Small firms and laboratories that build inspection, dispensing and placing cells need a ready-made, granite-based XY gantry stage. It carries a tool over a workpiece that stays still. They have plain workshops, so the stage must arrive aligned, stand on an ordinary floor and be serviceable with hand tools.

The cell supplies the guards, the tool with its height axis, and a cabinet with 325 V servo drives and 24 V. Cables plug in through M12 connectors to IEC 61076-2, and protective earth follows EN 60204-1. Tools mount on an upright face with 5 x 5 M6 threads at 20 mm pitch and two 6 mm dowel holes 160 mm apart. Fixtures use four M6 threads on 240 x 380 mm in the granite. The room is clean, at 15 to 30 °C.

The maker is a machine builder with turning, sheet metal, grinding, welding and CNC milling. Its suppliers cover castings, extrusions, plating, stone, mouldings, electronics and motion parts.

| Item | Target or limit |
|---|---|
| Yearly volume | 60 |
| Tool travel, across x front to back | 450 x 500 mm |
| Payload | 15 kg |
| Top speed, across / front to back | 2.5 / 2.0 m/s |
| Acceleration with full payload | at least 10 m/s² on each axis |
| Duty | a 100 mm move on each axis every 3 s, all shift |
| Position reading | 1 µm or finer, known at power-up without a homing move |
| Workpiece passage | 600 mm wide, 200 mm high |
| Envelope at any tool position, cabinet cables excluded | 1,200 wide x 1,150 deep x 650 mm high |
| Mass | at most 550 kg |
| Runaway at top speed, full payload | nothing breaks; realignment allowed |
| Road transport | slides locked against 1 g |

# The design

## What the moves demand

I allow 7 kg for the cross carriage and 36 kg for the bridge with its two end carriages. With 15 kg of payload, X moves 22 kg and Y moves 58 kg.

- X at 10 m/s² needs 22 x 10 = 220 N.
- Y is worst with the X carriage at one end, 225 mm off centre between rails 772 mm apart. The nearer side then carries 18 + 22 x 611/772 = 35 kg and needs 350 N.
- A 100 mm move at 10 m/s² takes 0.2 s. Repeated every 3 s, the lasting force is √(0.2/3) = 0.26 of these: 57 N in X and 91 N on the nearer Y side.

## Driving a wide bridge without racking it

| Choice | Taken | Alternative, and why it loses |
|---|---|---|
| Drive | ironless linear motors | Ball screw: 2.5 m/s at 20 mm lead is 7,500 rpm; nuts for 20 mm screws are commonly limited to about 5,000 rpm. Iron-core motor: its magnets pull on the bearings with several times the thrust. |
| Y motors | one on each side | One side only: with the X carriage at the far end, 10 m/s² racks the bridge with about 320 N m, or 1.6 kN on blocks 200 mm apart. |
| X rails | one on the front, one on top | Both on the front: the 95 mm face also holds the scale, so blocks 34 mm wide would stand at most 61 mm apart. Front and top blocks are about 110 mm apart front to back. |
| Bridge ends | left solid, right on a flexure | Both solid: a bridge 25 K warmer grows 23.6e-6 x 25 x 772 = 0.46 mm and forces the rails apart. |

Each Y motor gives 63 N/A: 130 N lasting at 2.1 A and 520 N peak at 8.3 A. The X motor gives 35 N/A and is rated at 72 and 350 N, the latter at 10 A. All exceed the demands above.

Top speed sets the X peak. To reach 2.5 m/s within 450 mm takes 2.5²/0.45 = 13.9 m/s², or 306 N with 15 kg. At 8.3 A the coil would give 290 N and reach only 2.4 m/s. The price of 10 A is (10/8.3)² = 1.45 times the heat in each burst.

## Width and height from the work outward

The tool plate is 210 mm wide. Travel, 5 mm of overtravel and 13 mm of absorber stroke at each end make 210 + 450 + 36 = 696 mm. The beams stand 700 mm apart, which leaves 2 mm on each side at the hard stop.

Risers 175 mm high put the tool plate's lower edge 234 mm above the granite. The screws under the cable tray are lowest, at 224 mm.

The bridge sits 55 mm behind the middle of its carriages. The tool face is then 63 mm ahead of that middle, inside the blocks at ±100 mm. The weight of a tool centred up to 37 mm ahead of the face therefore falls between the blocks; beyond that, the weight of the bridge, further back, balances it.

## Magnet tracks and bearings

Each track is a U of two 9 mm steel yokes on an 18 mm spacer. Magnets 5 mm thick sit 1 mm deep in milled seats, leaving a 10 mm gap. The 8.4 mm coil blade has 0.8 mm of air on each side.

The Y tracks hang on the outer faces of the beams, 81 mm from the rails. Peak thrust therefore yaws a carriage with 520 x 0.081 = 42 N m, or 210 N per block. The size 20 blocks are rated at 17.8 kN.

The left and front rails lie against milled shoulders. Their partners have side room and are clocked parallel.

## A bridge that may grow but must stay square

The bridge is a milled box with five cells, closed below by a 3 mm plate. A loaded X carriage at mid-span bends it about 8 µm (216 N over 772 mm, I about 3.7e6 mm⁴ without the plate).

The flexure under the right ear yields along X only. Three ball-tipped screws before and three behind each ear bear on carbide pads. They set squareness and take Y forces past the flexure.

## Catching a runaway

X brings ½ x 22 x 2.5² + 350 x 0.013 = 73 J to one absorber. The nearer Y side brings ½ x 35 x 2² + 520 x 0.013 = 77 J. Absorbers rated at 100 J with 13 mm stroke take either, at up to about 7 kN. Strikers and stop blocks pass this on through pairs of dowels. Inductive sensors trip 1 mm past the travel.

## Pieces and processes at 60 a year

This volume doesn't repay patterns or dies, so parts are cut from stock and critical seats are ground.

| Pieces | Material | Process and what it asks |
|---|---|---|
| Granite plate | granite, grade 00 | bought lapped; bonded inserts and dowel bushes |
| Risers, beams, bridge, carriages, saddle, plates, stop blocks, small brackets | aluminium 6061-T6 | milled, nickel plated; rounded pocket corners |
| Chain shelf, chain arm | aluminium 6061-T6 | sawn from angle, drilled in a jig |
| Yokes, strikers, flags | mild steel S235 | milled; yokes ground |
| Flexure | 42CrMo4 | milled, lands ground; necks 1.2 mm |
| Chain deck, closing plate | aluminium 5052-H32 | laser cut |
| Connector box, lid, tray, duct cover | stainless 304 | laser cut, bent where needed |
| Inserts | stainless 303 | turned, grooved for epoxy |
| Cable clamps | acetal | milled grooves |
| Board guard | polycarbonate | laser cut |
| Axis board, which gathers the limit and coil sensors | FR4 | etched, components placed |

Rails, blocks, coils, magnets, absolute read heads with steel tape, absorbers, chains and connectors are bought.

## Cables that can be changed

Eight lines run from a box behind the left rear riser, along a shelf and through the Y chain. The X lines continue through a second chain behind the bridge. Read heads and the X coil end in M12 couplings, so their chain cables can be replaced without the unit. The leads of the two X limit sensors run through the X chain in one piece and are changed with their sensors. Both chains keep two ways free for the tool's cable and air hose.

## Order of assembly

1. Bond inserts and bushes; level the granite.
2. Dowel and screw down the risers. Screws into the granite get 20 N m only, because their preload hangs on epoxy.
3. Close each track as bare steel, then slide the magnets into their seats.
4. Dowel on the left beam and fit its rail, track, scale, flags and stops. Do the same on the right, with its rail clocked to the left one.
5. Fit the carriages.
6. Build up the bridge on a bench, lower it, square it and tighten it.
7. Fit the X carriage, chains and cables; tune the drives and map the axes.
8. For the road, take off any tool and screw the Y lock tabs to the beams. Set the X carriage at mid-travel and pass an M6 x 70 screw with a washer through the tool plate and saddle into the bridge, at 1 N m. These screws come out before power-up.

## Check against the brief

| Target | Verdict |
|---|---|
| 60 a year | met: stock-cut and bought parts, drill jigs but no moulds or dies |
| Travel | met: 450 x 500 mm |
| Payload 15 kg | met: 306 of 350 N in X, 350 of 520 N in Y; 216 N on four X blocks of 11.4 kN each |
| Top speed | to be tested: Y has enough stroke for 2.0 m/s, and X for 2.5 m/s with 15 kg, as 350/22 = 15.9 m/s² exceeds the 13.9 m/s² that it takes. The cabinet's X drive must give 10 A peak |
| Acceleration | met: X 15.9 m/s², Y 14.7 m/s² with the X carriage at its end |
| Duty | met on force: 57 of 72 N, 91 of 130 N; temperature to be tested |
| Position reading | met: 0.1 µm, absolute |
| Passage | met: 700 mm wide between the risers, 636 mm beside the connector box; 224 mm high |
| Envelope | met: 1,082 x 1,012 x 590 mm |
| Mass | met: estimated 440 to 470 kg |
| Runaway | to be tested: 77 J of 100 J, but see the risers below; the X stop acts 127 mm behind the tool face, and its twist on the X blocks has yet to be worked out |
| Transport | to be tested: Y has lock tabs, whose two M4 screws share 43 x 9.81 = 422 N. In X an M6 screw ties the carriage, without a tool, to the bridge. It has to hold 7 x 9.81 = 69 N across a gap of 25 mm: 1.7 N m, which bends it to about 160 MPa, where class 8.8 yields at 640 MPa |
| Tool, fixture and supply interfaces | met: 5 x 5 M6 at 20 mm, 6 mm holes 160 mm apart; four M6 on 240 x 380 mm; M12 inlets, M6 earth stud |
| Room at 15 to 30 °C | met for the flexure: 15 K of room and (57/72)² x 25 = 16 K of duty move it 23.6e-6 x 31 x 772 = 0.56 mm of 0.8 mm |
| Ordinary floor, hand tools | met: five levelling feet for 1,000 kg each; hex keys and spanners, with a dial gauge for rails |
| Arrives aligned | to be tested by measuring before and after a road trial |

Trade-offs and open points:

- An X runaway puts up to 6.5 kN x 0.388 m = 2.5 kN m on one riser. Its screw preload holds 2.0 kN m, so the foot can lift briefly and alignment must be checked afterwards. Two inserts are then pulled with (2.5 - 0.5)/0.15 = 13 kN each. Whether their epoxy holds is open: it takes a pull test or a wider riser foot.
- At full lasting force the bridge may warm by about 25 K. Micron work needs a lighter duty, so the drift at the brief's duty has to be measured and put to the buyer.
- The tool face's field is centred 63 mm ahead of the fixture threads, so fixtures must set the work forward.
- The Y chain's own stops allow a 75 mm radius, so its upper run will hang below the 120 mm loop it is laid in. It needs links that stop at about 120 mm.
- The axes are open; only the blocks' wipers keep dirt out.

design.py (build123d, millimetres) builds the pieces and their assembly, and ends with product, the parts list, where each made piece names the folder of its shop programs. Its other words: bodies: what moves as one, the first standing still; joins: how the copies of a body hold; joints: a tree, each at 0 in the pose drawn; after: joints that move first; loops: pins that close a linkage; cables: drawn only; order: each copy with the way it comes from, and how far; show: about six seconds of the product at work; carries: the load of its use; yearly: how many are made in a year; spec: the ratings, loads, sizes and flows of such a product; drives: what moves each axis; tools: tool points with their payload; tolerances: datums, sizes and fits that matter, by piece. Part 1 of 4:

FILE: design.py
"""H-type XY gantry stage on a granite plate, driven by three ironless linear motors."""

import cmath
import math
from itertools import accumulate
from typing import NamedTuple

from build123d import *


LEFT, RIGHT = -1, 1
SIDES = (LEFT, RIGHT)
UP, DOWN = (0, 0, 1), (0, 0, -1)
FRONT, BACK = (0, -1, 0), (0, 1, 0)
ON_BASE = (Align.CENTER, Align.CENTER, Align.MIN)
HANGING = (Align.CENTER, Align.CENTER, Align.MAX)

# Screws: ISO 261 pitches, ISO 273 clearance holes, ISO 4762 and ISO 7380 heads
PITCH = {3: 0.5, 4: 0.7, 5: 0.8, 6: 1, 8: 1.25, 10: 1.5, 16: 2}
CLEARANCE = {3: 3.4, 4: 4.5, 5: 5.5, 6: 6.6, 8: 9, 10: 11}
COUNTERBORE = {3: 6.5, 4: 8, 5: 10, 6: 11, 10: 18}
CAP_HEAD = {3: (5.5, 2.5), 4: (7, 3), 5: (8.5, 4), 6: (10, 5), 8: (13, 6), 10: (16, 8)}  # diameter, key
BUTTON_HEAD = {3: (5.7, 1.65, 2), 4: (7.6, 2.2, 2.5)}  # diameter, height, key
DOWEL_D, DOWEL_L = 6, 16  # ISO 2338 m6 in H7 holes
DOWEL_ROOM = DOWEL_L / 2 + 2  # depth in the piece that is set over a dowel
STOP_DOWEL_SEAT, STOP_DOWEL_ROOM = 11, 5.5  # sunk deeper under the thin soles of stops and strikers
# Both dowels of a striker or stop take the crash, so neither gets a slot: their holes are placed within these zones
STRIKER_ZONE, STOP_ZONE = 0.02, 0.015
LONG_DOWEL_L = 28  # under the risers and through the magnet tracks
LEAD_IN = 0.5
GLUE_GAP = 0.1
SHOULDER = 2  # depth of the seats that align the rails
REBATE = 1  # depth of the seats that locate tracks and plates
CORNER = 6.5  # inside corners of shallow pockets

# Granite plate
GRANITE_W, GRANITE_D, GRANITE_T, GRANITE_EDGE = 1000, 900, 110, 2
GRANITE_Z = 45  # height on its levelling feet
FEET = [(-280, -250), (280, -250), (0, 250), (-360, 250), (360, 250)]  # three carry, two steady
FOOT_D, FOOT_PAD, FOOT_RIM, FOOT_BOSS, FOOT_BALL, FOOT_BALL_Z, FOOT_LIP = 80, 3, 9, 32, 22, 19, 4
FOOT_THREAD, FOOT_STUD, FOOT_H, FOOT_AF, FOOT_HEX, FOOT_NECK = 16, 40, 36, 17, 6, 14
WORK_INSERTS = [(x, y) for x in (-120, 120) for y in (-190, 190)]
INSERT = {16: (30, 40), 10: (20, 35), 6: (12, 20)}  # thread: diameter, length
INSERT_SUNK, INSERT_GROOVE_W, INSERT_GROOVE_DEEP = 0.5, 3, 1
BUSH_D, BUSH_L = 10, 16  # DIN 179 A bushes for the risers' dowels, all eight bonded from one template
TABLE_Z = GRANITE_Z + GRANITE_T

# Risers and side beams; U is measured outward from a beam's inner face
CLEAR_W = 700  # the tool plate's width and travel, with overtravel and an absorber's stroke at each end
BEAM_W, BEAM_L, BEAM_H = 100, 880, 133
RISER_L, RISER_H = 240, 175
RISER_X, RISER_Y = (CLEAR_W + BEAM_W) / 2, (BEAM_L - RISER_L) / 2
ANCHOR_GRID = [(x, y) for x in (-25, 25) for y in (-45, 45)]
RISER_DOWELS, RISER_DOWEL_ROOM = (-90, 90), 12  # in the foot: a hole, and a slot that only aims the riser
BEAM_SCREW_GRID = [(x, y) for x in (-34, 34) for y in (-100, 0, 100)]
FRAME_GRIP = 80  # metal under the heads of the M10 screws
DOWEL_SLOT_W, DOWEL_SLOT_L, DOWEL_SLOT_CORNER = DOWEL_D + 0.02, 12, 2.5  # the rear dowel only aims the beam
BEAM_Z = TABLE_Z + RISER_H
INNER_LIP_U, GROOVE_U, OUTER_LIP_U = 10, 60, 88
RAIL_U, RAIL_SEAT, GROOVE_FLOOR, TRACK_LEDGE = 36, 110, 96, 115
RAIL_FLOAT = 5  # the left and the front rail lie against shoulders; their partners are free to be clocked parallel to them
STOP_U = (GROOVE_U + OUTER_LIP_U) / 2
LOCK_HOLES = [(-70, 126), (-160, 126), (-260, 126), (-360, 126), (-252, 106), (-325, 106), (-397, 106), (-300, 88)]

# Travel
Y_TRAVEL, X_TRAVEL = 500, 450
Y_POSE, X_POSE = 25, -58  # from mid-stroke
LIMIT_TRIP = 1  # past the travel, a flag's edge is under its sensor's axis
# Between limit and absorber, peak force stops the loaded axes from 0.55 m/s in Y and 0.35 m/s in X; they jog at 0.25 m/s
Y_OVERTRAVEL, X_OVERTRAVEL = 10, 5  # past the travel, the striker meets an absorber's rod

# Ironless linear motors
Y_TRACK_L, X_TRACK_L = 810, 600
YOKE_T, YOKE_H, SPACER_T, SPACER_H = 9, 55, 18, 14
TRACK_T = 2 * YOKE_T + SPACER_T
TRACK_SCREW_PITCH = 48
POLE_PITCH, MAGNET_W, MAGNET_H, MAGNET_T = 30, 25, 40, 5
MAGNET_SUNK, MAGNET_SEAT_END, MAGNET_SEAT_CORNER = 1, 11, 3.5  # a seat for each magnet, open toward the track's mouth
TRACK_DOWEL_SEAT = (LONG_DOWEL_L - SPACER_T) / 2
Y_FORCER_L, X_FORCER_L = 9 * POLE_PITCH, 5 * POLE_PITCH
FORCER_W, FORCER_HEAD, FORCER_GAP = 34, 11, 1
BLADE_T, BLADE_H = 8.4, 40.5  # 0.8 of air on each side
Y_COILS, X_COILS, COIL_PITCH = 6, 3, 4 * POLE_PITCH / 3  # phases U, V and W in turn
COIL_W, COIL_H, COIL_BAND, COIL_T = 39, 46, 13, 7.4
COIL_SUNK = 6  # the upper end turns are potted in pockets of the head, which takes their heat
COIL_SKIN = (BLADE_T - COIL_T) / 2  # the epoxy that insulates a coil all round
COIL_TAIL_D = 1.5  # the insulating sleeve in which a coil's two ends pass its skin
Y_FORCER_SCREWS, X_FORCER_SCREWS = (-80, -40, 0, 40, 80), (-60, -20, 20, 60)  # between the coils' pockets
FORCER_U = BEAM_W - REBATE + TRACK_T / 2
BOOT_D, BOOT_H, BOOT_OFFSET = 9, 10, 9  # strain reliefs of a Y forcer's two leads
PROBE_T, PROBE_W, PROBE_L = 2, 5, 10  # the temperature sensor, potted against the copper in the eye of a middle coil


class Rail(NamedTuple):
    """Catalogue sizes of a profile rail and its ball block, ISO 12090."""

    length: float
    width: float
    height: float
    waist: float
    screw: int
    hole: float
    head: float
    sink: float
    block_top: float
    block_gap: float
    block_w: float
    block_l: float
    capped_l: float
    holes_along: float
    holes_across: float


Y_RAIL = Rail(BEAM_L, 20, 17.5, 14.6, 5, 6, 9.5, 8.5, 30, 4.6, 44, 50.5, 77.5, 36, 32)
X_RAIL = Rail(650, 15, 15, 11, 4, 4.5, 7.5, 5.3, 28, 4.3, 34, 39.4, 61.4, 26, 26)
RAIL_PITCH, RAIL_PLAY, SEAT_SPARE, SEAL_T = 60, 0.05, 5, 1
Y_BLOCKS, X_BLOCKS = (-100, 100), (-45, 45)

# Y carriages
CARRIAGE_W, CARRIAGE_L, CARRIAGE_H, CARRIAGE_CHAMFER = 98, 300, 51, 5
CARRIAGE_LEVEL = RAIL_SEAT + Y_RAIL.block_top - SHOULDER  # underside, above the beam's foot
CARRIAGE_Z = BEAM_Z + CARRIAGE_LEVEL
CARRIAGE_TOP = CARRIAGE_Z + CARRIAGE_H
WING_U = FORCER_U + TRACK_T / 2
WING_LEVEL = TRACK_LEDGE + YOKE_H + FORCER_GAP + FORCER_HEAD - CARRIAGE_LEVEL
WING_T = CARRIAGE_H - WING_LEVEL
HOLLOW_W, HOLLOW_L, HOLLOW_DEEP = 40, 130, 18  # lightening pocket between the blocks
COVER_W, COVER_L, COVER_H, COVER_WALL, COVER_ROOF, COVER_Y = 48, 52, 12, 8, 2, -78
CLIP_U, CLIP_Y = 92, 90
CLIP_D, CLIP_W, CLIP_T, CLIP_SCREW, CLIP_END = 6, 10, 1.2, 11, 16
TAB_L, TAB_T, TAB_Y, TAB_TOP, TAB_END, TAB_GAP = 60, 6, -100, 16, -18, 1  # the tab by which a carriage is screwed to its beam for shipping

# Strikers, limit sensors, flags and end stops, alike on all three slides
STRIKER_L, STRIKER_W, STRIKER_H, STRIKER_FLANGE, LUG_L, STRIKER_Y = 92, 20, 30, 9, 42, -71
STRIKER_SCREWS, STRIKER_DOWELS, SENSORS = (-28, 28), (-39, 39), (-12, 12)
STRIKER_DROP = CARRIAGE_LEVEL - GROOVE_FLOOR
SENSOR_D, SENSOR_L, SENSOR_GAP = 8, 30, 1
FLAG_L, FLAG_W, FLAG_H, FLAG_SCREWS = 28, 12, 6, (-5, 5)  # a sensor stays over its flag to the end of the absorber's stroke
SENSOR_FACE = FLAG_H + SENSOR_GAP - STRIKER_DROP
STOP_L, STOP_W, STOP_H, STOP_POST, STOP_SOLE = 52, 26, 40, 18, 11
STOP_SCREWS, STOP_DOWELS, STOP_SETBACK = (7, 27), (17, 38), 3  # the block begins a little behind its absorber's nose
# The nose is the hard stop; there the tool plate is still 2 clear of the beam.
ABSORBER_D, ABSORBER_PITCH, ABSORBER_L, ABSORBER_STROKE, ABSORBER_LEVEL = 20, 1.5, 68, 13, 22
ABSORBER_AF, ABSORBER_NOSE, ROD_D, ROD_L, ROD_PLAY = 17, 6, 6, 35, 0.03
SET_SCREW_D, SET_SCREW_L, SET_SCREW_KEY, SET_TIP_D, SET_TIP_OUT, SET_TIP_L = 5, 8, 2.5, 2.4, 1.2, 2.3

# Bridge; its own y runs back from the front face, its own z up from the underside
BRIDGE_L, BRIDGE_D, BRIDGE_H, BRIDGE_Y = CLEAR_W - 16, 120, 95, 20
EAR_TIP, EAR_LEVEL, EAR_T, RAMP_X = 434, 93, 24, 322
EAR_TOP = EAR_LEVEL + EAR_T
BRIDGE_Z = CARRIAGE_TOP - EAR_LEVEL
SEAT_U, SEAT_Y = 43, BRIDGE_Y + BRIDGE_D / 2 - Y_POSE  # middle of an ear's seat on its carriage
SEAT_X = CLEAR_W / 2 + SEAT_U
EAR_SCREW_GRID = [(x, y) for x in (-22, 0, 22) for y in (-52, 52)]
CELLS, CELL_PITCH, CELL_L, CELL_FRONT, CELL_BACK, CELL_DEEP, CELL_CORNER = 5, 132, 122, 18, 108, 76, 16
CLOSER_T, CLOSER_MARGIN = 3, 9
FRONT_RAIL_Z = 23
TOP_RAIL_Y, X_STOP_Y = 101, 69
RUN_OUT_L, RUN_OUT_DEEP = 14, 0.5  # for the grinding wheel, at each end of the top rail's seat
X_LOCK = [(10, -10)]  # from the tool plate's middle: an M6x70 shipping screw passes here into the bridge, with the carriage at mid-travel

# Flexure under the right ear, and the gussets that square the bridge
# It gives 1.25 kN/mm and 710 MPa/mm. At the motors' lasting force the bridge runs 25 K warm and grows 0.45: 560 N and 320 MPa.
FLEXURE_W, FLEXURE_T, FLEXURE_RELIEF = 72, 12, 1
FLEXURE_ROOM = 0.8  # the pocket stops it before it yields
EAR_RELIEF, EAR_ROOM = 1, 3  # the right carriage is cut away under and round the ear, which lies on the flexure alone
CENTRE_LAND, OUTER_LAND = 16, 14
STRUTS, STRUT_PITCH, STRUT_W = 6, 13, 5
NECK_T, NECK_L, NECK_CORNER = 1.2, 14, 3.5  # milled instead of wire-cut
LAND_SCREW_GRID = [(x, 0) for x in (-27, -12, 12, 27)]
GUSSET_L, GUSSET_W, GUSSET_H, GUSSET_CHAMFER = 82, 28, 15, 2
GUSSET_SCREWS, JACKS, JACK_LEVEL, JACK_L = (-33, -11, 11, 33), (-22, 0, 22), 8, 30
PAD_L, PAD_H, PAD_T = 56, 10, 2
GUSSET_OFFSET = BRIDGE_D / 2 + PAD_T + JACK_L - GUSSET_W / 2

# X carriage
PLATE_W, PLATE_H, PLATE_T, SADDLE_T, TOP_T = 210, 188, 20, 13, 14
TOP_LEVEL = BRIDGE_H + STRIKER_DROP  # underside of the top plate
PLATE_Z = TOP_LEVEL + TOP_T - PLATE_H / 2
SADDLE_Y = SHOULDER - X_RAIL.block_top + REBATE  # the saddle's rear face
TOP_FOOT_L, TOP_FOOT_Y = 140, 84
TOP_FOOT_H = TOP_LEVEL - (BRIDGE_H - SHOULDER + X_RAIL.block_top)
TOP_SCREWS = (-52, -15, 15, 52)
TOP_FLOAT = 0.5  # free under the top plate's front edge: it takes its height from its own blocks
DUCT_DEEP, DUCT_CORNER = 7, 4.5
DUCTS = [(-93, -76, 36, BRIDGE_D + 10), (-93, 18, 36, 52), (-18, 18, 36, 75), (83, 102.5, -20, BRIDGE_D + 10)]  # cable ways
DUCT_COVER, DUCT_COVER_T, DUCT_COVER_SCREWS = (-PLATE_W / 2, PLATE_W / 2, 16, 54), 3, [(-60, 26), (60, 26)]
TOOL_TIES = [(-20, 6), (20, 6)]  # for the clips of the tool's cable and hose
X_FORCER_Z = BRIDGE_H - REBATE + TRACK_T / 2
FORCER_BRACKET_T = -SADDLE_Y - FORCER_GAP - FORCER_HEAD
TOOL_GRID, TOOL_PITCH = 5, 20
TOOL_M6, TOOL_M4 = [(72, 60), (60, 42), (72, 26), (90, 17)], [(80, 69), (90, 69)]  # in each quarter
PLATE_SCREWS = [(30, 87), (72, 87), (98, 87)]  # in each quarter
TOOL_DOWELS, PLATE_DOWELS = [(-80, 0), (80, 0)], [(0, -69), (0, 69)]

# Encoders
X_SCALE_L, X_SCALE_Z, Y_SCALE_L, Y_SCALE_LEVEL = 500, 73, 564, 107  # absolute, and readable up to the absorbers
SCALE_W, SCALE_T, RECESS_H, RECESS_DEEP, RECESS_SPARE = 8, 0.3, 26, 2, 5
END_CLAMP_L, END_CLAMP_W, END_CLAMP_T = 12, 16, 1.2
HEAD_L, HEAD_W, HEAD_H, HEAD_GAP, HEAD_SCREWS = 35, 13.5, 10, 0.5, (-9, 9)
# Milled seats give each head its ride height within 0.15; the X head, which no hand reaches, is also aimed by two shoulders
Y_HEAD_Y = 135  # behind the carriage's middle
HEAD_BRACKET_W, HEAD_LEG_T, HEAD_LEG_END, HEAD_STEP, HEAD_BRACKET_TOP = 30, 5, -8, 33, 68
HEAD_BRACKET_T = HEAD_GAP + HEAD_H + HEAD_LEG_T
HEAD_SPACER_T = -SADDLE_Y + REBATE - HEAD_GAP - HEAD_H
HEAD_LIP_W, HEAD_LIP_H = 3, 2

# Connector brackets and M12 connectors, IEC 61076-2, with M16 x 1.5 panel threads
POST_W, POST_T, POST_H, POST_X, POST_Y, POST_CORNER = 76, 14, 47, 388, 45, 2
MOTOR_PORT, SENSOR_PORT, SPARE_PORT = (-26, 35), (-26, 12), (26, 35)
MOTOR_DROOP, SENSOR_DROOP = 15, 6  # degrees by which the angled plugs point down
PORT_D, PORT_PITCH, SOCKET_FLANGE, SOCKET_FACE, SOCKET_TAIL, SOCKET_CUPS = 16, 1.5, 20, 4, 15, 4
MATE_D, MATE_DEEP, CORE_D = 12, 9, 8.4
CONTACTS = {"Power": (4, 1.5), "Signal": (4, 1), "Encoder": (8, 0.8), "Trunk": (12, 0.6)}  # number and diameter: no kind fits another
SLEEVE_L, SLEEVE_WALL = 14, 1.2  # the boots over the solder cups
PLUG_D, PLUG_RING_D, PLUG_RING_L, PLUG_TURN, PLUG_ARM = 13, 16, 7, 14, 22
COUPLING_D, COUPLING_NUT, COUPLING_TAIL, CABLE_SOCKET_L, CABLE_PLUG_L = 15, 12, 12, 42, 36  # straight cable connectors
CRADLE_W, CRADLE_T, CRADLE_WALL, CRADLE_LEVEL, CRADLE_AT, CRADLE_SCREW = 12, 2, 1.5, 10, 21, 39  # their clip, from the mating face
LEAD_Y = BRIDGE_Y + POST_Y - POST_T / 2 - SOCKET_FACE - PLUG_TURN  # plane of the forcer leads

# Cables: diameter, and lane across the chain
MOTOR_D, TRUNK_D, ENCODER_D, THERMO_D, EARTH_D, LIMIT_D = 6, 6, 4, 4, 4, 3
BEND = 3.35  # radius of fixed bends, in diameters
TOOL_LINE_D = 6  # both chains and their clamps keep a way free for the tool's cable and one for its air hose
Y_LINES = {
    "Y1 motor": (MOTOR_D, 34), "Y2 motor": (MOTOR_D, 26.5), "X motor": (MOTOR_D, 19), "earth": (EARTH_D, 11.5),
    "trunk": (TRUNK_D, -13), "Y2 encoder": (ENCODER_D, -20), "X encoder": (ENCODER_D, -26), "Y1 encoder": (ENCODER_D, -32),
}
Y_LANES = {**Y_LINES, "tool air": (TOOL_LINE_D, 4.5), "tool cable": (TOOL_LINE_D, -5)}
X_LANES = {
    "X earth": (EARTH_D, 25), "X motor": (MOTOR_D, 18), "tool air": (TOOL_LINE_D, 8), "tool cable": (TOOL_LINE_D, -3.5),
    "X encoder": (ENCODER_D, -11), "X thermo": (THERMO_D, -17), "X limit +": (LIMIT_D, -22.5), "X limit -": (LIMIT_D, -27),
}


class Chain(NamedTuple):
    """An energy chain laid in a U: `curled` hinges make the half turn, `lying` links rest on the tray."""

    name: str
    rise: float
    curled: int
    links: int
    lying: int
    height: float
    width: float
    cheek: float
    bar: float
    separator: float
    lanes: dict

    @property
    def angle(self):
        return 180 / self.curled

    @property
    def pitch(self):
        return self.rise * math.tan(math.radians(self.angle / 2))

    @property
    def lag(self):
        """How far the moving end's pin lies behind the fixed one."""
        return (self.links - self.curled + 1 - 2 * self.lying) * self.pitch

    @property
    def sole(self):
        return self.height / 2 + LINK_PLAY

    @property
    def end_l(self):
        return self.height / 2 + 33

    @property
    def screws(self):
        return [(self.height / 2 + 13, s * (self.width / 2 - 14)) for s in SIDES]


Y_CHAIN = Chain("Y", 240, 10, 19, 5, 40, 90, 3, 18, 0, Y_LANES)
X_CHAIN = Chain("X", 136, 7, 15, 4, 24, 70, 2.5, 12, 2.5, X_LANES)  # on its stops it bends at 15 diameters of the encoder cable
LINK_PLAY, LINK_BAR_T, END_FLOOR, END_COMB = 0.2, 2.5, 3, 6
DIVIDER_T, LINK_SHELF = 2, -6  # a shelf lies outside the cables, between the separator and one side
LINK_SWING = (-1, 29)
END_SWING = (0, 30)  # the first link lies on its tray; its stops end at 29 like the others
Y_CHAIN_X, Y_CHAIN_PIN = -535, 118
X_CHAIN_Y, X_CHAIN_PIN = 180, -14  # behind the bridge's face; beside the carriage's middle

# Chain deck, shelf, tray and arm
DECK_T = 6
DECK_OUTLINE = [(-582, 144), (-352, 144), (-352, 176), (-362, 186), (-362, 318), (-490, 318), (-582, 200)]
DECK_TOP = CARRIAGE_TOP + GUSSET_H + DECK_T
DECK_CLAMP, DECK_EARTH_X, DECK_COUPLING = (-465, 266), (-410, -385), (-395, 304)
SHELF_W, SHELF_H, SHELF_T, SHELF_END, SHELF_CLAMP_Y = 130, 37, 8, 370, 300
SHELF_TOP = DECK_TOP - Y_CHAIN.rise
SHELF_SCREW_LEVEL = 25
RISER_SIDE_HOLES = (-70, -20, 70)
TRAY_L, TRAY_W, TRAY_T, TRAY_RIM, TRAY_SCREW_Z = 570, 102, 2, 14, 7
TRAY_LEVEL = TOP_LEVEL - TOP_FOOT_H - 2 * X_CHAIN.sole - X_CHAIN.rise
TRUNK_CLIPS, TRUNK_Z = (-277, -242), -15  # on the tray's upright
ARM_X, ARM_REACH, ARM_T, ARM_SCREWS = (-62, 20), 100, 6, (-45, -18)
ARM_EARTH_X, ARM_COUPLING_X, ARM_COUPLINGS = -12, 32, {"X thermo": 15, "X encoder": 32, "X motor": 49}
CLAMP_W, CLAMP_H, CLAMP_END, CHAIN_CLAMP_SCREWS, TRAY_CLAMP_SCREWS = 12, 10, 6, (-42, 42), (-33, 33)
CLAMP_GROOVE = 0.9  # a groove's depth in cable diameters, so that it squeezes the jacket

# Axis board, on the back of the bridge
BOARD_L, BOARD_W, BOARD_T, BOARD_CORNER, BOARD_X, BOARD_Z = 100, 46, 1.6, 2, -180, 38
BOARD_SCREWS = [(x, y) for x in (-45, 45) for y in (-18.5, 18.5)]
BOARD_HOLE, HEADER_LEVEL, HEADER_INSET = 3.2, 2.5, 6
SIDE_HEADERS = {"thermo": 9.5, "limit +": 0, "limit -": -9.5}  # along each short edge
LOWER_HEADERS = {"trunk": 18, "X thermo": -5, "X limit +": -16, "X limit -": -27}  # along the lower edge
STANDOFF_H, STANDOFF_STUD, STANDOFF_AF, GUARD_T = 8, 6, 5.5, 4
REAR_LANES = {  # the Y2 lines along the back of the bridge, by height
    "Y2 motor": (MOTOR_D, 75), "Y2 encoder": (ENCODER_D, 61),
    **{f"Y2 {name}": (THERMO_D if name == "thermo" else LIMIT_D, BOARD_Z + at) for name, at in SIDE_HEADERS.items()},
}
REAR_CLAMPS, REAR_CLAMP_SCREWS = (-272, -80, 100, 260), (21, 85)  # the first also grips the Y1 sensors' leads
REAR_COUPLING_X = 183

# Connector box, behind the left rear riser
BOX_W, BOX_D, BOX_H, BOX_BACK_H, BOX_T, BOX_BEND, BOX_RELIEF = 130, 100, 80, 130, 3, 4, 10
BOX_X, BOX_Y, BOX_Z = -355, (BEAM_L + BOX_D) / 2, BEAM_Z - 104
BOX_ROWS, BOX_COLUMNS, BOX_ENTRIES = (24, 50), (44, 17, -10, -37), (-25, -17, -9, -1)
BOX_WAYS = {name: (BOX_COLUMNS[k % 4], BOX_ENTRIES[k % 4], BOX_ROWS[k // 4]) for k, name in enumerate(Y_LINES)}
ENTRY_W, ENTRY_H, ENTRY_CORNER, ENTRY_LIP, ENTRY_FLANGE = 36, 40, 3, 2, 2
ENTRY_Y, ENTRY_Z = sum(BOX_ENTRIES) / 4, sum(BOX_ROWS) / 2
PORT_HOLE, EARTH_X = 16.2, -8
PE_THREAD, PE_NUT_H, PE_WASHER_D, PE_WASHER_T = 6, 5.2, 12, 1.6  # the stud for the cabinet's 10 mm2 protective earth, EN 60204-1
LID_T, LID_SKIRT, LID_PLAY, LID_SCREWS, LID_SCREW_Z, SEAM = 1.5, 18, 0.1, (-28, 28), 68, 0.3
BOX_SIDE_L, BOX_SIDE_H, LID_L = BOX_D - 2 * (BOX_T + SEAM), BOX_H - LID_T, BOX_D - BOX_T - SEAM
INLET_NECK, INLET_NOSE, INLET_MOULD_D, INLET_MOULD_L = 8, 10, 14, 18
WASHER_D, WASHER_T, WASHER_TEETH = 8, 0.5, 11  # DIN 6798 A, for M4
RING_D, RING_T, RING_NECK, RING_BARREL_D, RING_BARREL_L = 8.5, 0.8, 8, 5, 10

# Earth lead to the right beam, which the granite insulates from the left one
BEAM_EARTH_LEVEL, EARTH_RUN_Z, EARTH_HOLDERS = 25, TABLE_Z - 40, (-330, -110, 110, 330)
HOLDER_W, HOLDER_T, HOLDER_LEVEL = 18, 1.2, 3.5


# ---------------------------------------------------------------- hole patterns


class Holes(NamedTuple):
    """Like holes in one face: `way` points out of the face, `spots` are their mouths."""

    kind: str
    way: tuple
    spots: list
    size: float
    depth: float
    through: bool = True
    sink: float = 0
    pitch: float = 0


def tapped(way, spots, thread, depth, through=False, pitch=None):
    return Holes("tap", way, spots, thread, depth, through, pitch=pitch or PITCH[thread])


def cleared(way, spots, thread, depth, sink=0):
    return Holes("clear", way, spots, thread, depth, sink=sink)


def reamed(way, spots, depth, through=False):
    return Holes("ream", way, spots, DOWEL_D, depth, through)


def drilled(way, spots, diameter, depth):
    return Holes("drill", way, spots, diameter, depth)


def frame(origin, z=UP, x=None):
    """A place with the given z axis and, if it matters, x axis."""
    return Plane(origin, x_dir=x or ((0, 1, 0) if abs(Vector(z).X) > 0.5 else (1, 0, 0)), z_dir=z).location


def point(place, spot):
    return tuple(round(v, 4) for v in (place * Pos(*spot)).position)


def heading(place, way):
    return tuple(round(v, 4) for v in (place * Pos(*way)).position - place.position)


def under(places, holes):
    """Where the holes of a piece at these places come out on the piece beneath it."""
    return [point(p, Vector(s) - Vector(holes.way) * holes.depth) for p in places for s in holes.spots]


def level(spots, z, x=0, y=0):
    return [(x + a, y + b, z) for a, b in spots]


def quarters(spots):
    return [(i * x, k * y) for x, y in spots for i in SIDES for k in SIDES]


def rail_holes(rail):
    count = int(rail.length // RAIL_PITCH) + 1
    return cleared(UP, [((k - (count - 1) / 2) * RAIL_PITCH, 0, rail.height) for k in range(count)], rail.screw, rail.height, rail.sink)


def block_grid(rail, blocks=(0,)):
    return [(at + i * rail.holes_along / 2, k * rail.holes_across / 2) for at in blocks for i in SIDES for k in SIDES]


def track_screws(length, odd):
    """Even screws hold the track to its beam, odd ones hold its yokes together."""
    last = int(length / 2 // TRACK_SCREW_PITCH)
    return [(k * TRACK_SCREW_PITCH, SPACER_H / 2) for k in range(-last, last + 1) if k % 2 == odd]


def track_dowels(length):
    """Both fit the spacer yoke; a side yoke has a hole for the first and a slot for the second"""
    return [(s * (length // 2 // TRACK_SCREW_PITCH - 0.5) * TRACK_SCREW_PITCH, SPACER_H / 2) for s in SIDES]


def poles(length):
    count = round(length / POLE_PITCH)
    return [(k - (count - 1) / 2) * POLE_PITCH for k in range(count)]


def magnet_seats(length):
    half = MAGNET_W / 2 + GLUE_GAP
    return [(x - half, x + half, MAGNET_SEAT_END, YOKE_H + CORNER) for x in poles(length)]


def inner_yoke_holes(length):
    return {
        "beam screws": cleared(UP, level(track_screws(length, 0), YOKE_T), 5, YOKE_T),
        "yoke screws": tapped(UP, level(track_screws(length, 1), YOKE_T), 5, YOKE_T, through=True),
        "dowel": reamed(UP, level(track_dowels(length)[:1], YOKE_T), TRACK_DOWEL_SEAT),
    }


def spacer_yoke_holes(length):
    return {
        "screws": cleared(UP, level(sorted(track_screws(length, 0) + track_screws(length, 1)), SPACER_T), 5, SPACER_T),
        "dowels": reamed(UP, level(track_dowels(length), SPACER_T), SPACER_T, through=True),
    }


def outer_yoke_holes(length):
    return {
        "beam screws": cleared(UP, level(track_screws(length, 0), YOKE_T), 5, YOKE_T, sink=5),
        "yoke screws": cleared(UP, level(track_screws(length, 1), YOKE_T), 5, YOKE_T, sink=5),
        "dowel": reamed(DOWN, level(track_dowels(length)[:1], 0), TRACK_DOWEL_SEAT + LEAD_IN),
    }


def stop_places(middle, travel, overtravel):
    nose = travel / 2 + overtravel + LUG_L / 2 + ABSORBER_STROKE
    return [middle * frame((s * (nose + STOP_SETBACK), 0, 0), x=(s, 0, 0)) for s in SIDES]


def flag_places(middle, travel):
    return [middle * Pos(s * (travel / 2 + LIMIT_TRIP + SENSORS[1] + FLAG_L / 2), 0, 0) for s in SIDES]


def mouths(places, holes):
    """Where the holes of a piece at these places open."""
    return [point(p, spot) for p in places for spot in holes.spots]


def stop_seat_holes(line, travel, overtravel):
    """The holes for one slide's flags and stop blocks."""
    stops = stop_places(line, travel, overtravel)
    return {
        "stop screws": tapped(UP, under(stops, STOP_HOLES["screws"]), 5, 12),
        "stop dowels": reamed(UP, mouths(stops, STOP_HOLES["dowels"]), STOP_DOWEL_SEAT),
        "flag screws": tapped(UP, under(flag_places(line, travel), FLAG_HOLES["screws"]), 4, 8),
    }


STOP_HOLES = {
    "screws": cleared(UP, [(x, 0, STOP_SOLE) for x in STOP_SCREWS], 5, STOP_SOLE, sink=5.2),
    "dowels": reamed(DOWN, [(x, 0, 0) for x in STOP_DOWELS], STOP_DOWEL_ROOM),
    "set screw": tapped(UP, [(STOP_L - STOP_POST / 2, 0, STOP_H)], SET_SCREW_D, SET_SCREW_L + 1, through=True),
    "absorber": tapped((1, 0, 0), [(STOP_L, 0, ABSORBER_LEVEL)], ABSORBER_D, STOP_POST, True, ABSORBER_PITCH),
}
FLAG_HOLES = {"screws": cleared(UP, [(x, 0, FLAG_H) for x in FLAG_SCREWS], 4, FLAG_H, sink=3.9)}  # the heads are part of the sensor's target
STRIKER_HOLES = {
    "screws": tapped(UP, [(x, 0, 0) for x in STRIKER_SCREWS], 5, STRIKER_FLANGE, through=True),
    "dowels": reamed(UP, [(x, 0, 0) for x in STRIKER_DOWELS], STOP_DOWEL_ROOM),
    "sensors": tapped(UP, [(x, 0, 0) for x in SENSORS], SENSOR_D, STRIKER_H, through=True, pitch=1),
}
TAB_HOLES = {
    "screws": cleared(UP, [(x, TAB_TOP / 2, TAB_T) for x in (-8, 8)], 3, TAB_T, sink=3.2),
    "shipping screw": cleared(UP, [(0, LOCK_HOLES[0][1] - CARRIAGE_LEVEL, TAB_T)], 4, TAB_T),
}
CRADLE_HOLES = {"screw": cleared(UP, [(-CRADLE_SCREW, 0, CRADLE_T)], 4, CRADLE_T)}
GUSSET_HOLES = {
    "screws": cleared(UP, [(x, 0, GUSSET_H) for x in GUSSET_SCREWS], 5, GUSSET_H, sink=5.5),
    "jacks": tapped(BACK, [(x, GUSSET_W / 2, JACK_LEVEL) for x in JACKS], 6, GUSSET_W, through=True),
}
FLEXURE_HOLES = {
    "centre screws": cleared(UP, level(LAND_SCREW_GRID, FLEXURE_T - FLEXURE_RELIEF), 6, FLEXURE_T - FLEXURE_RELIEF, sink=6),
    "dowel": reamed(UP, [(0, 0, FLEXURE_T - FLEXURE_RELIEF)], FLEXURE_T - FLEXURE_RELIEF, through=True),
    "ear screws": tapped(UP, level(EAR_SCREW_GRID, FLEXURE_T), 6, FLEXURE_T - FLEXURE_RELIEF, through=True),
}
COVER_HOLES = {"screws": cleared(UP, [(s * (COVER_W - COVER_WALL) / 2, -20, COVER_H) for s in SIDES], 3, COVER_H)}
POST_HOLES = {
    "screws": cleared(UP, [(x, 0, POST_H) for x in (-10, 10)], 5, POST_H, sink=16),
    "ports": tapped(FRONT, [(x, -POST_T / 2, z) for x, z in (MOTOR_PORT, SENSOR_PORT, SPARE_PORT)], PORT_D, POST_T, True, PORT_PITCH),
}
HEAD_BRACKET_HOLES = {
    "screws": cleared(UP, [(x, 55, HEAD_BRACKET_T) for x in (-8, 8)], 4, HEAD_BRACKET_T, sink=4.5),
    "head screws": cleared(UP, [(x, 0, HEAD_BRACKET_T) for x in HEAD_SCREWS], 3, HEAD_LEG_T),
}
HEAD_SPACER_HOLES = {"screws": cleared(UP, [(x, 0, HEAD_SPACER_T) for x in HEAD_SCREWS], 3, HEAD_SPACER_T)}
FORCER_BRACKET_HOLES = {"screws": cleared(UP, [(x, 0, FORCER_BRACKET_T) for x in X_FORCER_SCREWS], 4, FORCER_BRACKET_T)}
CHAIN_CLAMP_HOLES = {"screws": cleared(UP, [(0, y, CLAMP_H) for y in CHAIN_CLAMP_SCREWS], 4, CLAMP_H)}
TRAY_CLAMP_HOLES = {"screws": cleared(UP, [(0, y, CLAMP_H) for y in TRAY_CLAMP_SCREWS], 4, CLAMP_H)}
REAR_CLAMP_HOLES = {"screws": cleared(UP, [(0, y, CLAMP_H) for y in REAR_CLAMP_SCREWS], 4, CLAMP_H)}
TOOL_PLATE_HOLES = {
    "screws": cleared(UP, level(quarters(PLATE_SCREWS), PLATE_T), 4, PLATE_T, sink=4.5),
    "tool grid": tapped(UP, [point(p, (0, 0, PLATE_T)) for p in GridLocations(TOOL_PITCH, TOOL_PITCH, TOOL_GRID, TOOL_GRID)], 6, 13),
    "outer M6 holes": tapped(UP, level(quarters(TOOL_M6), PLATE_T), 6, 13),
    "outer M4 holes": tapped(UP, level(quarters(TOOL_M4), PLATE_T), 4, 10),
    "tool dowels": reamed(UP, level(TOOL_DOWELS, PLATE_T), PLATE_T, through=True),
    "shipping screw": cleared(UP, level(X_LOCK, PLATE_T), 6, PLATE_T),
    "saddle dowel": reamed(DOWN, level(PLATE_DOWELS[:1], 0), DOWEL_ROOM),
    "dowel vents": drilled(UP, level(PLATE_DOWELS, PLATE_T), 5, PLATE_T - DOWEL_ROOM),
}
SADDLE_HOLES = {
    "block screws": cleared(UP, level(block_grid(X_RAIL, X_BLOCKS), SADDLE_T, y=FRONT_RAIL_Z - PLATE_Z), 4, SADDLE_T, sink=4.2),
    "forcer screws": cleared(UP, [(x, X_FORCER_Z - PLATE_Z, SADDLE_T) for x in X_FORCER_SCREWS], 4, SADDLE_T, sink=7.5),
    "head screws": cleared(UP, [(x, X_SCALE_Z - PLATE_Z, SADDLE_T) for x in HEAD_SCREWS], 3, SADDLE_T, sink=7),
    "top plate screws": cleared(UP, [(x, (PLATE_H - TOP_T) / 2, SADDLE_T) for x in TOP_SCREWS], 5, SADDLE_T, sink=5.5),
    "tool plate screws": tapped(UP, level(quarters(PLATE_SCREWS), SADDLE_T), 4, SADDLE_T, through=True),
    "dowels": reamed(UP, level(PLATE_DOWELS, SADDLE_T), DOWEL_L / 2),
    "shipping screw": cleared(UP, level(X_LOCK, SADDLE_T), 6, SADDLE_T),
}
TOP_PLATE_HOLES = {
    "block screws": cleared(UP, level(block_grid(X_RAIL, X_BLOCKS), TOP_T, y=TOP_RAIL_Y), 4, TOP_T + TOP_FOOT_H, sink=9.2),
    "striker screws": cleared(UP, [(x, X_STOP_Y, TOP_T) for x in STRIKER_SCREWS], 5, TOP_T, sink=6),
    "striker dowels": reamed(DOWN, [(x, X_STOP_Y, 0) for x in STRIKER_DOWELS], STOP_DOWEL_SEAT),
    "tool line clips": tapped(UP, level(TOOL_TIES, TOP_T), 4, 8),
    "duct cover screws": cleared(UP, level(DUCT_COVER_SCREWS, TOP_T), 3, TOP_T, sink=7),
    "saddle screws": tapped(FRONT, [(x, SADDLE_Y - REBATE, TOP_T / 2) for x in TOP_SCREWS], 5, 11),
    "arm screws": tapped(BACK, [(x, BRIDGE_D, TOP_T / 2) for x in ARM_SCREWS], 4, 11.5),
}
DUCT_COVER_HOLES = {"screws": tapped(UP, level(DUCT_COVER_SCREWS, DUCT_COVER_T), 3, DUCT_COVER_T, through=True)}
RISER_HOLES = {
    "granite screws": cleared(UP, level(ANCHOR_GRID, RISER_H), 10, RISER_H, sink=RISER_H - FRAME_GRIP),
    "beam screws": tapped(UP, level(BEAM_SCREW_GRID, RISER_H), 10, 24),
    "dowel": reamed(UP, [(0, 0, RISER_H)], DOWEL_L / 2),
    "granite dowel": reamed(DOWN, [(0, RISER_DOWELS[0], 0)], RISER_DOWEL_ROOM),
    "shelf screws": tapped((-1, 0, 0), [(-BEAM_W / 2, y, SHELF_TOP - SHELF_T + SHELF_SCREW_LEVEL - TABLE_Z) for y in RISER_SIDE_HOLES], 8, 15),
}
BOX_HOLES = {
    "beam screws": cleared(BACK, [(x, BOX_T - BOX_D / 2, BOX_BACK_H - 12) for x in (-52, -8)], 5, BOX_T),
    "earth screw": cleared(UP, [(EARTH_X, BOX_WAYS["earth"][1], BOX_T)], 4, BOX_T),
    "earth stud": cleared(FRONT, [(BOX_WAYS["earth"][0], BOX_D / 2 - BOX_T, BOX_WAYS["earth"][2])], PE_THREAD, BOX_T),
    "ports": drilled(BACK, [(x, BOX_D / 2, z) for name, (x, _, z) in BOX_WAYS.items() if name != "earth"], PORT_HOLE, BOX_T),
    **{f"lid screws {s}": tapped((s, 0, 0), [(s * BOX_W / 2, y, LID_SCREW_Z) for y in LID_SCREWS], 3, BOX_T, through=True) for s in SIDES},
}
LID_HALF = BOX_W / 2 + LID_PLAY + LID_T
LID_HOLES = {s: cleared((s, 0, 0), [(s * LID_HALF, y, LID_SCREW_Z - BOX_H) for y in LID_SCREWS], 3, LID_T) for s in SIDES}

# Places of the larger pieces in the product
ON_BEAM = {s: Pos(s * CLEAR_W / 2, 0, BEAM_Z) for s in SIDES}
ON_CARRIAGE = {s: Pos(s * CLEAR_W / 2, Y_POSE, CARRIAGE_Z) for s in SIDES}
ON_BRIDGE = Pos(0, BRIDGE_Y, BRIDGE_Z)
ON_SLIDE = ON_BRIDGE * Pos(X_POSE, 0, 0)
RISERS = [frame((s * RISER_X, k * RISER_Y, TABLE_Z), x=(-s, 0, 0)) for s in SIDES for k in SIDES]
BUSHES = [riser * Pos(0, y, -INSERT_SUNK - BUSH_L) for riser in RISERS for y in RISER_DOWELS]
SHELF = frame((-CLEAR_W / 2 - BEAM_W, 0, SHELF_TOP - SHELF_T), x=BACK)
DECK = Pos(0, 0, DECK_TOP - DECK_T)
BOX = Pos(BOX_X, BOX_Y, BOX_Z)
SADDLE = ON_SLIDE * frame((0, SADDLE_Y, PLATE_Z), FRONT)
TOP_PLATE = ON_SLIDE * Pos(0, 0, TOP_LEVEL)
ARM = TOP_PLATE * Pos(0, BRIDGE_D, -TOP_FOOT_H)
CHAIN_CLAMPS = [frame((Y_CHAIN_X, SHELF_CLAMP_Y, SHELF_TOP), x=FRONT), frame((*DECK_CLAMP, DECK_TOP), x=(-1, 0, 0))]
X_FIXED_PIN = X_POSE + X_CHAIN_PIN + X_CHAIN.lag
CHAIN_ROOT = {  # each chain's fixed pin, with x along its lower run
    "Y": frame((Y_CHAIN_X, Y_CHAIN_PIN, SHELF_TOP + Y_CHAIN.sole), x=FRONT),
    "X": ON_BRIDGE * Pos(X_FIXED_PIN, X_CHAIN_Y, TRAY_LEVEL + X_CHAIN.sole),
}

# Places on a side beam
Y_RAIL_SEAT = {s: frame((s * RAIL_U, 0, RAIL_SEAT), x=BACK) for s in SIDES}
Y_TRACK_SEAT = {s: frame((s * (BEAM_W - REBATE), 0, TRACK_LEDGE), (s, 0, 0), (0, s, 0)) for s in SIDES}
Y_STOP_LINE = {s: frame((s * STOP_U, STRIKER_Y, GROOVE_FLOOR), x=BACK) for s in SIDES}
Y_SCALE_SEAT = {s: frame((s * RECESS_DEEP, Y_HEAD_Y, Y_SCALE_LEVEL), (-s, 0, 0)) for s in SIDES}

# Places on a Y carriage
GUSSET_SEATS = {s: [frame((s * SEAT_U, SEAT_Y + k * GUSSET_OFFSET, CARRIAGE_H), x=(k, 0, 0)) for k in SIDES] for s in SIDES}
COVER_SEAT = {s: Pos(s * STOP_U, COVER_Y, CARRIAGE_H) for s in SIDES}
HEAD_BRACKET_SEAT = {s: frame((0, Y_HEAD_Y, Y_SCALE_LEVEL - CARRIAGE_LEVEL), (-s, 0, 0), (0, -s, 0)) for s in SIDES}
TAB_SEAT = {s: frame((0, TAB_Y, 0), (-s, 0, 0), (0, -s, 0)) for s in SIDES}

# Places on the bridge
FRONT_RAIL_SEAT = frame((0, SHOULDER, FRONT_RAIL_Z), FRONT)
TOP_RAIL_SEAT = Pos(0, TOP_RAIL_Y, BRIDGE_H - SHOULDER)
X_TRACK_SEAT = frame((0, YOKE_H, BRIDGE_H - REBATE), x=(-1, 0, 0))
X_STOP_LINE = Pos(0, X_STOP_Y, BRIDGE_H)
X_SCALE_SEAT = frame((0, RECESS_DEEP, X_SCALE_Z), FRONT)
POST_SEATS = [frame((s * POST_X, POST_Y, EAR_TOP), x=(s, 0, 0)) for s in SIDES]
CLOSER_SEAT = frame((0, BRIDGE_D / 2, 0), DOWN)
TRAY_SEAT = Pos(0, BRIDGE_D, TRAY_LEVEL - TRAY_T)
TRAY_CLAMP_SEAT = Pos(X_FIXED_PIN - X_CHAIN.end_l - 37, X_CHAIN_Y - BRIDGE_D, TRAY_T)  # on the tray
BOARD_SEAT = frame((BOARD_X, BRIDGE_D, BOARD_Z), BACK, (-1, 0, 0))
REAR_CLAMP_SEATS = [frame((x, BRIDGE_D, 0), BACK, (-1, 0, 0)) for x in REAR_CLAMPS]
CELL_X = [(k - (CELLS - 1) / 2) * CELL_PITCH for k in range(CELLS)]
RIB_X = [(k - CELLS / 2) * CELL_PITCH for k in range(CELLS + 1)]

# Each line that would end in a sealed unit ends in a coupling: kind, body, and the clip's place, with x toward the unit
COUPLINGS = {
    "Y1 encoder": ("Encoder", "bridge", Pos(*DECK_COUPLING, DECK_TOP)),
    "Y2 encoder": ("Encoder", "bridge", ON_BRIDGE * frame((REAR_COUPLING_X, BRIDGE_D, REAR_LANES["Y2 encoder"][1]), BACK)),
    **{name: (kind, "carriage", ARM * Pos(ARM_COUPLING_X, ARM_COUPLINGS[name], ARM_T))
       for name, kind in (("X thermo", "Signal"), ("X encoder", "Encoder"), ("X motor", "Power"))},
}


def cradle_spots(place, *names):
    """Where the clips of these couplings are screwed to the piece at this place."""
    return under([place.inverse() * COUPLINGS[name][2] for name in names], CRADLE_HOLES["screw"])


CLOSER_HOLES = {"screws": cleared(UP, [(x, s * (BRIDGE_D / 2 - CLOSER_MARGIN), CLOSER_T) for x in RIB_X for s in SIDES], 4, CLOSER_T)}
GUARD_HOLES = {"screws": cleared(UP, level(BOARD_SCREWS, GUARD_T), 3, GUARD_T)}
TRAY_HOLES = {
    "screws": cleared(BACK, [(x, TRAY_T, TRAY_SCREW_Z - TRAY_LEVEL + TRAY_T) for x in CELL_X], 4, TRAY_T),
    "chain screws": cleared(UP, [(X_FIXED_PIN - a, X_CHAIN_Y - BRIDGE_D + b, TRAY_T) for a, b in X_CHAIN.screws], 4, TRAY_T),
    "clamp screws": cleared(UP, under([TRAY_CLAMP_SEAT], TRAY_CLAMP_HOLES["screws"]), 4, TRAY_T),
    "clip screws": cleared(BACK, [(x, TRAY_T, TRUNK_Z - CLIP_SCREW - TRAY_LEVEL + TRAY_T) for x in TRUNK_CLIPS], 4, TRAY_T),
}
ARM_HOLES = {
    "screws": cleared(BACK, [(x, ARM_T, TOP_FOOT_H + TOP_T / 2) for x in ARM_SCREWS], 4, ARM_T),
    "chain screws": tapped(DOWN, [(X_CHAIN_PIN - a, X_CHAIN_Y - BRIDGE_D + b, 0) for a, b in X_CHAIN.screws], 4, ARM_T, through=True),
    "coupling clips": tapped(UP, cradle_spots(ARM, *ARM_COUPLINGS), 4, ARM_T, through=True),
    "earth screw": tapped(UP, [(ARM_EARTH_X, X_CHAIN_Y - BRIDGE_D + X_LANES["X earth"][1], ARM_T)], 4, ARM_T, through=True),
}
Y_CHAIN_SCREWS = [(Y_CHAIN_X + b, Y_CHAIN_PIN + a) for a, b in Y_CHAIN.screws]
DECK_HOLES = {
    "screws": cleared(UP, [(x - SEAT_X, Y_POSE + SEAT_Y + GUSSET_OFFSET, DECK_T) for x in GUSSET_SCREWS], 5, DECK_T),
    "chain screws": tapped(UP, level(Y_CHAIN_SCREWS, DECK_T), 4, DECK_T, through=True),
    "earth screws": tapped(UP, [(x, DECK_CLAMP[1] - Y_LANES["earth"][1], DECK_T) for x in DECK_EARTH_X], 4, DECK_T, through=True),
    "coupling clip": tapped(UP, cradle_spots(DECK, "Y1 encoder"), 4, DECK_T, through=True),
    "clamp screws": tapped(UP, under([DECK.inverse() * CHAIN_CLAMPS[1]], CHAIN_CLAMP_HOLES["screws"]), 4, DECK_T, through=True),
}
SHELF_SCREWS = [y - RISER_Y for y in RISER_SIDE_HOLES[::2]] + [y + RISER_Y for y in RISER_SIDE_HOLES[:2]]
SHELF_HOLES = {
    "screws": cleared(BACK, [(y, SHELF_T, SHELF_SCREW_LEVEL) for y in SHELF_SCREWS], 8, SHELF_T),
    "chain screws": tapped(UP, [point(SHELF.inverse(), spot) for spot in level(Y_CHAIN_SCREWS, SHELF_TOP)], 4, SHELF_T, through=True),
    "clamp screws": tapped(UP, under([SHELF.inverse() * CHAIN_CLAMPS[0]], CHAIN_CLAMP_HOLES["screws"]), 4, SHELF_T, through=True),
}

BRIDGE_HOLES = {
    "ear screws": cleared(UP, [spot for s in SIDES for spot in level(EAR_SCREW_GRID, EAR_TOP, s * SEAT_X, BRIDGE_D / 2)], 6, EAR_T, sink=8.5),
    "pivot dowel": reamed(DOWN, [(-SEAT_X, BRIDGE_D / 2, EAR_LEVEL)], DOWEL_ROOM),
    "bracket screws": tapped(UP, under(POST_SEATS, POST_HOLES["screws"]), 5, 11),
    "top rail screws": tapped(UP, under([TOP_RAIL_SEAT], rail_holes(X_RAIL)), 4, 8),
    "front rail screws": tapped(FRONT, under([FRONT_RAIL_SEAT], rail_holes(X_RAIL)), 4, 8),
    "track screws": tapped(UP, under([X_TRACK_SEAT], inner_yoke_holes(X_TRACK_L)["beam screws"]), 5, 11),
    **stop_seat_holes(X_STOP_LINE, X_TRAVEL, X_OVERTRAVEL),
    "shipping screw": tapped(FRONT, [(x, 0, PLATE_Z + y) for x, y in X_LOCK], 6, 12),
    "closer screws": tapped(DOWN, under([CLOSER_SEAT], CLOSER_HOLES["screws"]), 4, 9),
    "tray screws": tapped(BACK, under([TRAY_SEAT], TRAY_HOLES["screws"]), 4, 7.5),
    "clamp screws": tapped(BACK, under(REAR_CLAMP_SEATS, REAR_CLAMP_HOLES["screws"]), 4, 7.5),
    "coupling clip": tapped(BACK, cradle_spots(ON_BRIDGE, "Y2 encoder"), 4, 7.5),
    "standoffs": tapped(BACK, under([BOARD_SEAT], GUARD_HOLES["screws"]), 3, 7.5),
}


def beam_holes(side):
    middle = side * BEAM_W / 2
    riser_screws = [spot for k in SIDES for spot in level(BEAM_SCREW_GRID, BEAM_H, middle, k * RISER_Y)]
    holes = {
        "riser screws": cleared(UP, riser_screws, 10, BEAM_H, sink=BEAM_H - FRAME_GRIP),
        "dowel": reamed(DOWN, [(middle, -RISER_Y, 0)], DOWEL_ROOM),
        "rail screws": tapped(UP, under([Y_RAIL_SEAT[side]], rail_holes(Y_RAIL)), 5, 13),
        **stop_seat_holes(Y_STOP_LINE[side], Y_TRAVEL, Y_OVERTRAVEL),
        "track screws": tapped((side, 0, 0), under([Y_TRACK_SEAT[side]], inner_yoke_holes(Y_TRACK_L)["beam screws"]), 5, BEAM_W - REBATE - OUTER_LIP_U, True),
        "shipping lock holes": tapped((-side, 0, 0), [(0, y, z) for y, z in LOCK_HOLES], 4, 5),
    }
    if side == LEFT:
        holes["box screws"] = tapped(BACK, under([ON_BEAM[LEFT].inverse() * BOX], BOX_HOLES["beam screws"]), 5, 10.5)
    else:
        holes["earth screw"] = tapped(BACK, [(middle, BEAM_L / 2, BEAM_EARTH_LEVEL)], 4, 8)
    return holes


def carriage_holes(side):
    seat = CARRIAGE_H - (FLEXURE_T if side == RIGHT else 0)
    return {
        "block screws": cleared(UP, [(side * RAIL_U + b, a, CARRIAGE_H) for a, b in block_grid(Y_RAIL, Y_BLOCKS)], 5, CARRIAGE_H, sink=24),
        "striker screws": cleared(UP, [(side * STOP_U, STRIKER_Y + y, CARRIAGE_H) for y in STRIKER_SCREWS], 5, CARRIAGE_H, sink=29.5),
        "striker dowels": reamed(DOWN, [(side * STOP_U, STRIKER_Y + y, 0) for y in STRIKER_DOWELS], STOP_DOWEL_SEAT),
        "forcer screws": cleared(UP, [(side * FORCER_U, y, CARRIAGE_H) for y in Y_FORCER_SCREWS], 4, WING_T, sink=3.5),
        "sensor leads": drilled(UP, [(side * STOP_U, STRIKER_Y + y, CARRIAGE_H) for y in SENSORS], 11, CARRIAGE_H),
        "forcer leads": drilled(UP, [(side * FORCER_U + k * BOOT_OFFSET, LEAD_Y - Y_POSE, CARRIAGE_H) for k in SIDES], 11, WING_T),
        "seat screws": tapped(UP, level(LAND_SCREW_GRID if side == RIGHT else EAR_SCREW_GRID, seat, side * SEAT_U, SEAT_Y), 6, 13),
        "seat dowel": reamed(UP, [(side * SEAT_U, SEAT_Y, seat)], DOWEL_L / 2),
        "gusset screws": tapped(UP, under(GUSSET_SEATS[side], GUSSET_HOLES["screws"]), 5, 12),
        "cover screws": tapped(UP, under([COVER_SEAT[side]], COVER_HOLES["screws"]), 3, 9),
        "clip screw": tapped(UP, [(side * (CLIP_U + CLIP_SCREW), CLIP_Y, CARRIAGE_H)], 4, WING_T, through=True),
        "head bracket screws": tapped((-side, 0, 0), under([HEAD_BRACKET_SEAT[side]], HEAD_BRACKET_HOLES["screws"]), 4, 10.5),
        "lock tab screws": tapped((-side, 0, 0), under([TAB_SEAT[side]], TAB_HOLES["screws"]), 3, 7),
    }


# ---------------------------------------------------------------- features


def cut_holes(patterns):
    """Cuts hole patterns into the part that is being built. Blind holes are drilled past their thread or fit."""
    for holes in patterns.values():
        with Locations(*[frame(spot, holes.way) for spot in holes.spots]):
            diameter = CLEARANCE[holes.size] if holes.kind == "clear" else holes.size
            Cylinder(diameter / 2, holes.depth, align=HANGING, mode=Mode.SUBTRACT)
            if holes.sink:
                Cylinder(COUNTERBORE[holes.size] / 2, holes.sink, align=HANGING, mode=Mode.SUBTRACT)
            if holes.kind == "ream":
                Cone(diameter / 2, diameter / 2 + LEAD_IN, LEAD_IN, align=HANGING, mode=Mode.SUBTRACT)
            if not holes.through:
                core, depth = pilot(holes)
                Cylinder(core / 2, depth, align=HANGING, mode=Mode.SUBTRACT)


def pilot(holes):
    """Diameter and depth of the hole that is drilled before tapping or reaming."""
    if holes.kind == "tap":
        return round(holes.size - holes.pitch, 1), holes.depth + 3 * holes.pitch
    return holes.size - 0.2, holes.depth + 1


def patch(x0, x1, y0, y1, radius=0, mode=Mode.ADD):
    """A rectangle between two corners, in the sketch that is being drawn."""
    with Locations(((x0 + x1) / 2, (y0 + y1) / 2)):
        if radius:
            RectangleRounded(abs(x1 - x0), abs(y1 - y0), radius, mode=mode)
        else:
            Rectangle(abs(x1 - x0), abs(y1 - y0), mode=mode)


def cut_dowel_slot(x, y, depth):
    """Cuts a slot along y, with its lead-in, into the underside of the part that is being built."""
    with Locations((x, y, 0)):
        add(dowel_slot(depth), mode=Mode.SUBTRACT)


def dowel_slot(depth):
    with BuildPart() as slot:
        with BuildSketch():
            RectangleRounded(DOWEL_SLOT_W, DOWEL_SLOT_L, DOWEL_SLOT_CORNER)
        extrude(amount=depth)
        with BuildSketch():
            RectangleRounded(DOWEL_SLOT_W + 2 * LEAD_IN, DOWEL_SLOT_L + 2 * LEAD_IN, DOWEL_SLOT_CORNER + LEAD_IN)
        extrude(amount=LEAD_IN, taper=45)
    return slot.part


def bent_section(plane, corners, thickness, radius=None):
    """The section of a sheet whose middle follows these corners. The inside radius is one thickness, unless it is given."""
    with BuildSketch(plane) as section:
        with BuildLine():
            FilletPolyline(*corners, radius=(radius or thickness) + thickness / 2)
        trace(line_width=thickness)
    return section.sketch


def hexagon(across_flats, z):
    with BuildSketch(Plane.XY.offset(z)) as section:
        RegularPolygon(across_flats / 2, 6, major_radius=False)
    return section.sketch


# ---------------------------------------------------------------- base and frame


def make_granite():
    seats = [(10, frame(spot)) for spot in under([Pos(0, 0, -GRANITE_Z) * p for p in RISERS], RISER_HOLES["granite screws"])]
    seats += [(FOOT_THREAD, frame(spot, DOWN)) for spot in level(FEET, 0)] + [(6, frame(spot)) for spot in level(WORK_INSERTS, GRANITE_T)]
    with BuildPart() as granite:
        Box(GRANITE_W, GRANITE_D, GRANITE_T, align=ON_BASE)
        chamfer(granite.edges(), GRANITE_EDGE)
        for thread, (diameter, length) in INSERT.items():
            with Locations(*[place for size, place in seats if size == thread]):
                Cylinder(diameter / 2 + GLUE_GAP, length + INSERT_SUNK, align=HANGING, mode=Mode.SUBTRACT)
        with Locations(*[Pos(0, 0, -GRANITE_Z) * place for place in BUSHES]):
            Cylinder(BUSH_D / 2 + GLUE_GAP, BUSH_L + INSERT_SUNK, align=ON_BASE, mode=Mode.SUBTRACT)
    return granite.part


def insert_grooves(thread):
    return [INSERT[thread][1] * k for k in (0.3, 0.7)]


def threaded_insert(thread):
    """A tapped sleeve with two grooves that key it in the epoxy."""
    diameter, length = INSERT[thread]
    with BuildPart() as sleeve:
        Cylinder(diameter / 2, length, align=ON_BASE)
        chamfer(sleeve.edges().filter_by(GeomType.CIRCLE), LEAD_IN)
        with BuildSketch(Plane.XZ):
            with Locations(*[(diameter / 2, z) for z in insert_grooves(thread)]):
                Rectangle(2 * INSERT_GROOVE_DEEP, INSERT_GROOVE_W)
        revolve(axis=Axis.Z, mode=Mode.SUBTRACT)
        Hole(thread / 2)
    return sleeve.part


def make_foot_insert():
    return threaded_insert(FOOT_THREAD)


def make_frame_insert():
    return threaded_insert(10)


def make_work_insert():
    return threaded_insert(6)


def make_riser():
    with BuildPart() as riser:
        Box(BEAM_W, RISER_L, RISER_H, align=ON_BASE)
        cut_dowel_slot(0, RISER_DOWELS[1], RISER_DOWEL_ROOM)
        cut_holes(RISER_HOLES)
    return riser.part


def beam_channels(side):
    return {  # from, to, floor
        "block way": (INNER_LIP_U, OUTER_LIP_U, RAIL_SEAT + SHOULDER),
        "rail seat": (RAIL_U - Y_RAIL.width / 2 - RAIL_FLOAT * (side == RIGHT), RAIL_U + Y_RAIL.width / 2 + SEAT_SPARE, RAIL_SEAT),
        "stop groove": (GROOVE_U, OUTER_LIP_U, GROOVE_FLOOR),
        "track ledge": (BEAM_W - REBATE, BEAM_W + 20, TRACK_LEDGE),
    }


def side_beam(side):
    with BuildPart() as beam:
        with BuildSketch(Plane.XZ):
            patch(0, BEAM_W, 0, BEAM_H)
            for start, end, floor in beam_channels(side).values():
                patch(start, end, floor, BEAM_H, mode=Mode.SUBTRACT)
        extrude(amount=BEAM_L / 2, both=True)
        with BuildSketch(Plane(Y_SCALE_SEAT[RIGHT])):
            RectangleRounded(Y_SCALE_L + 2 * RECESS_SPARE, RECESS_H, CORNER)
        extrude(amount=RECESS_DEEP, mode=Mode.SUBTRACT)
        cut_dowel_slot(BEAM_W / 2, RISER_Y, DOWEL_ROOM)
        if side == LEFT:
            mirror(about=Plane.YZ, mode=Mode.REPLACE)
        cut_holes(beam_holes(side))
    return beam.part


def make_left_beam():
    return side_beam(LEFT)


def make_right_beam():
    return side_beam(RIGHT)
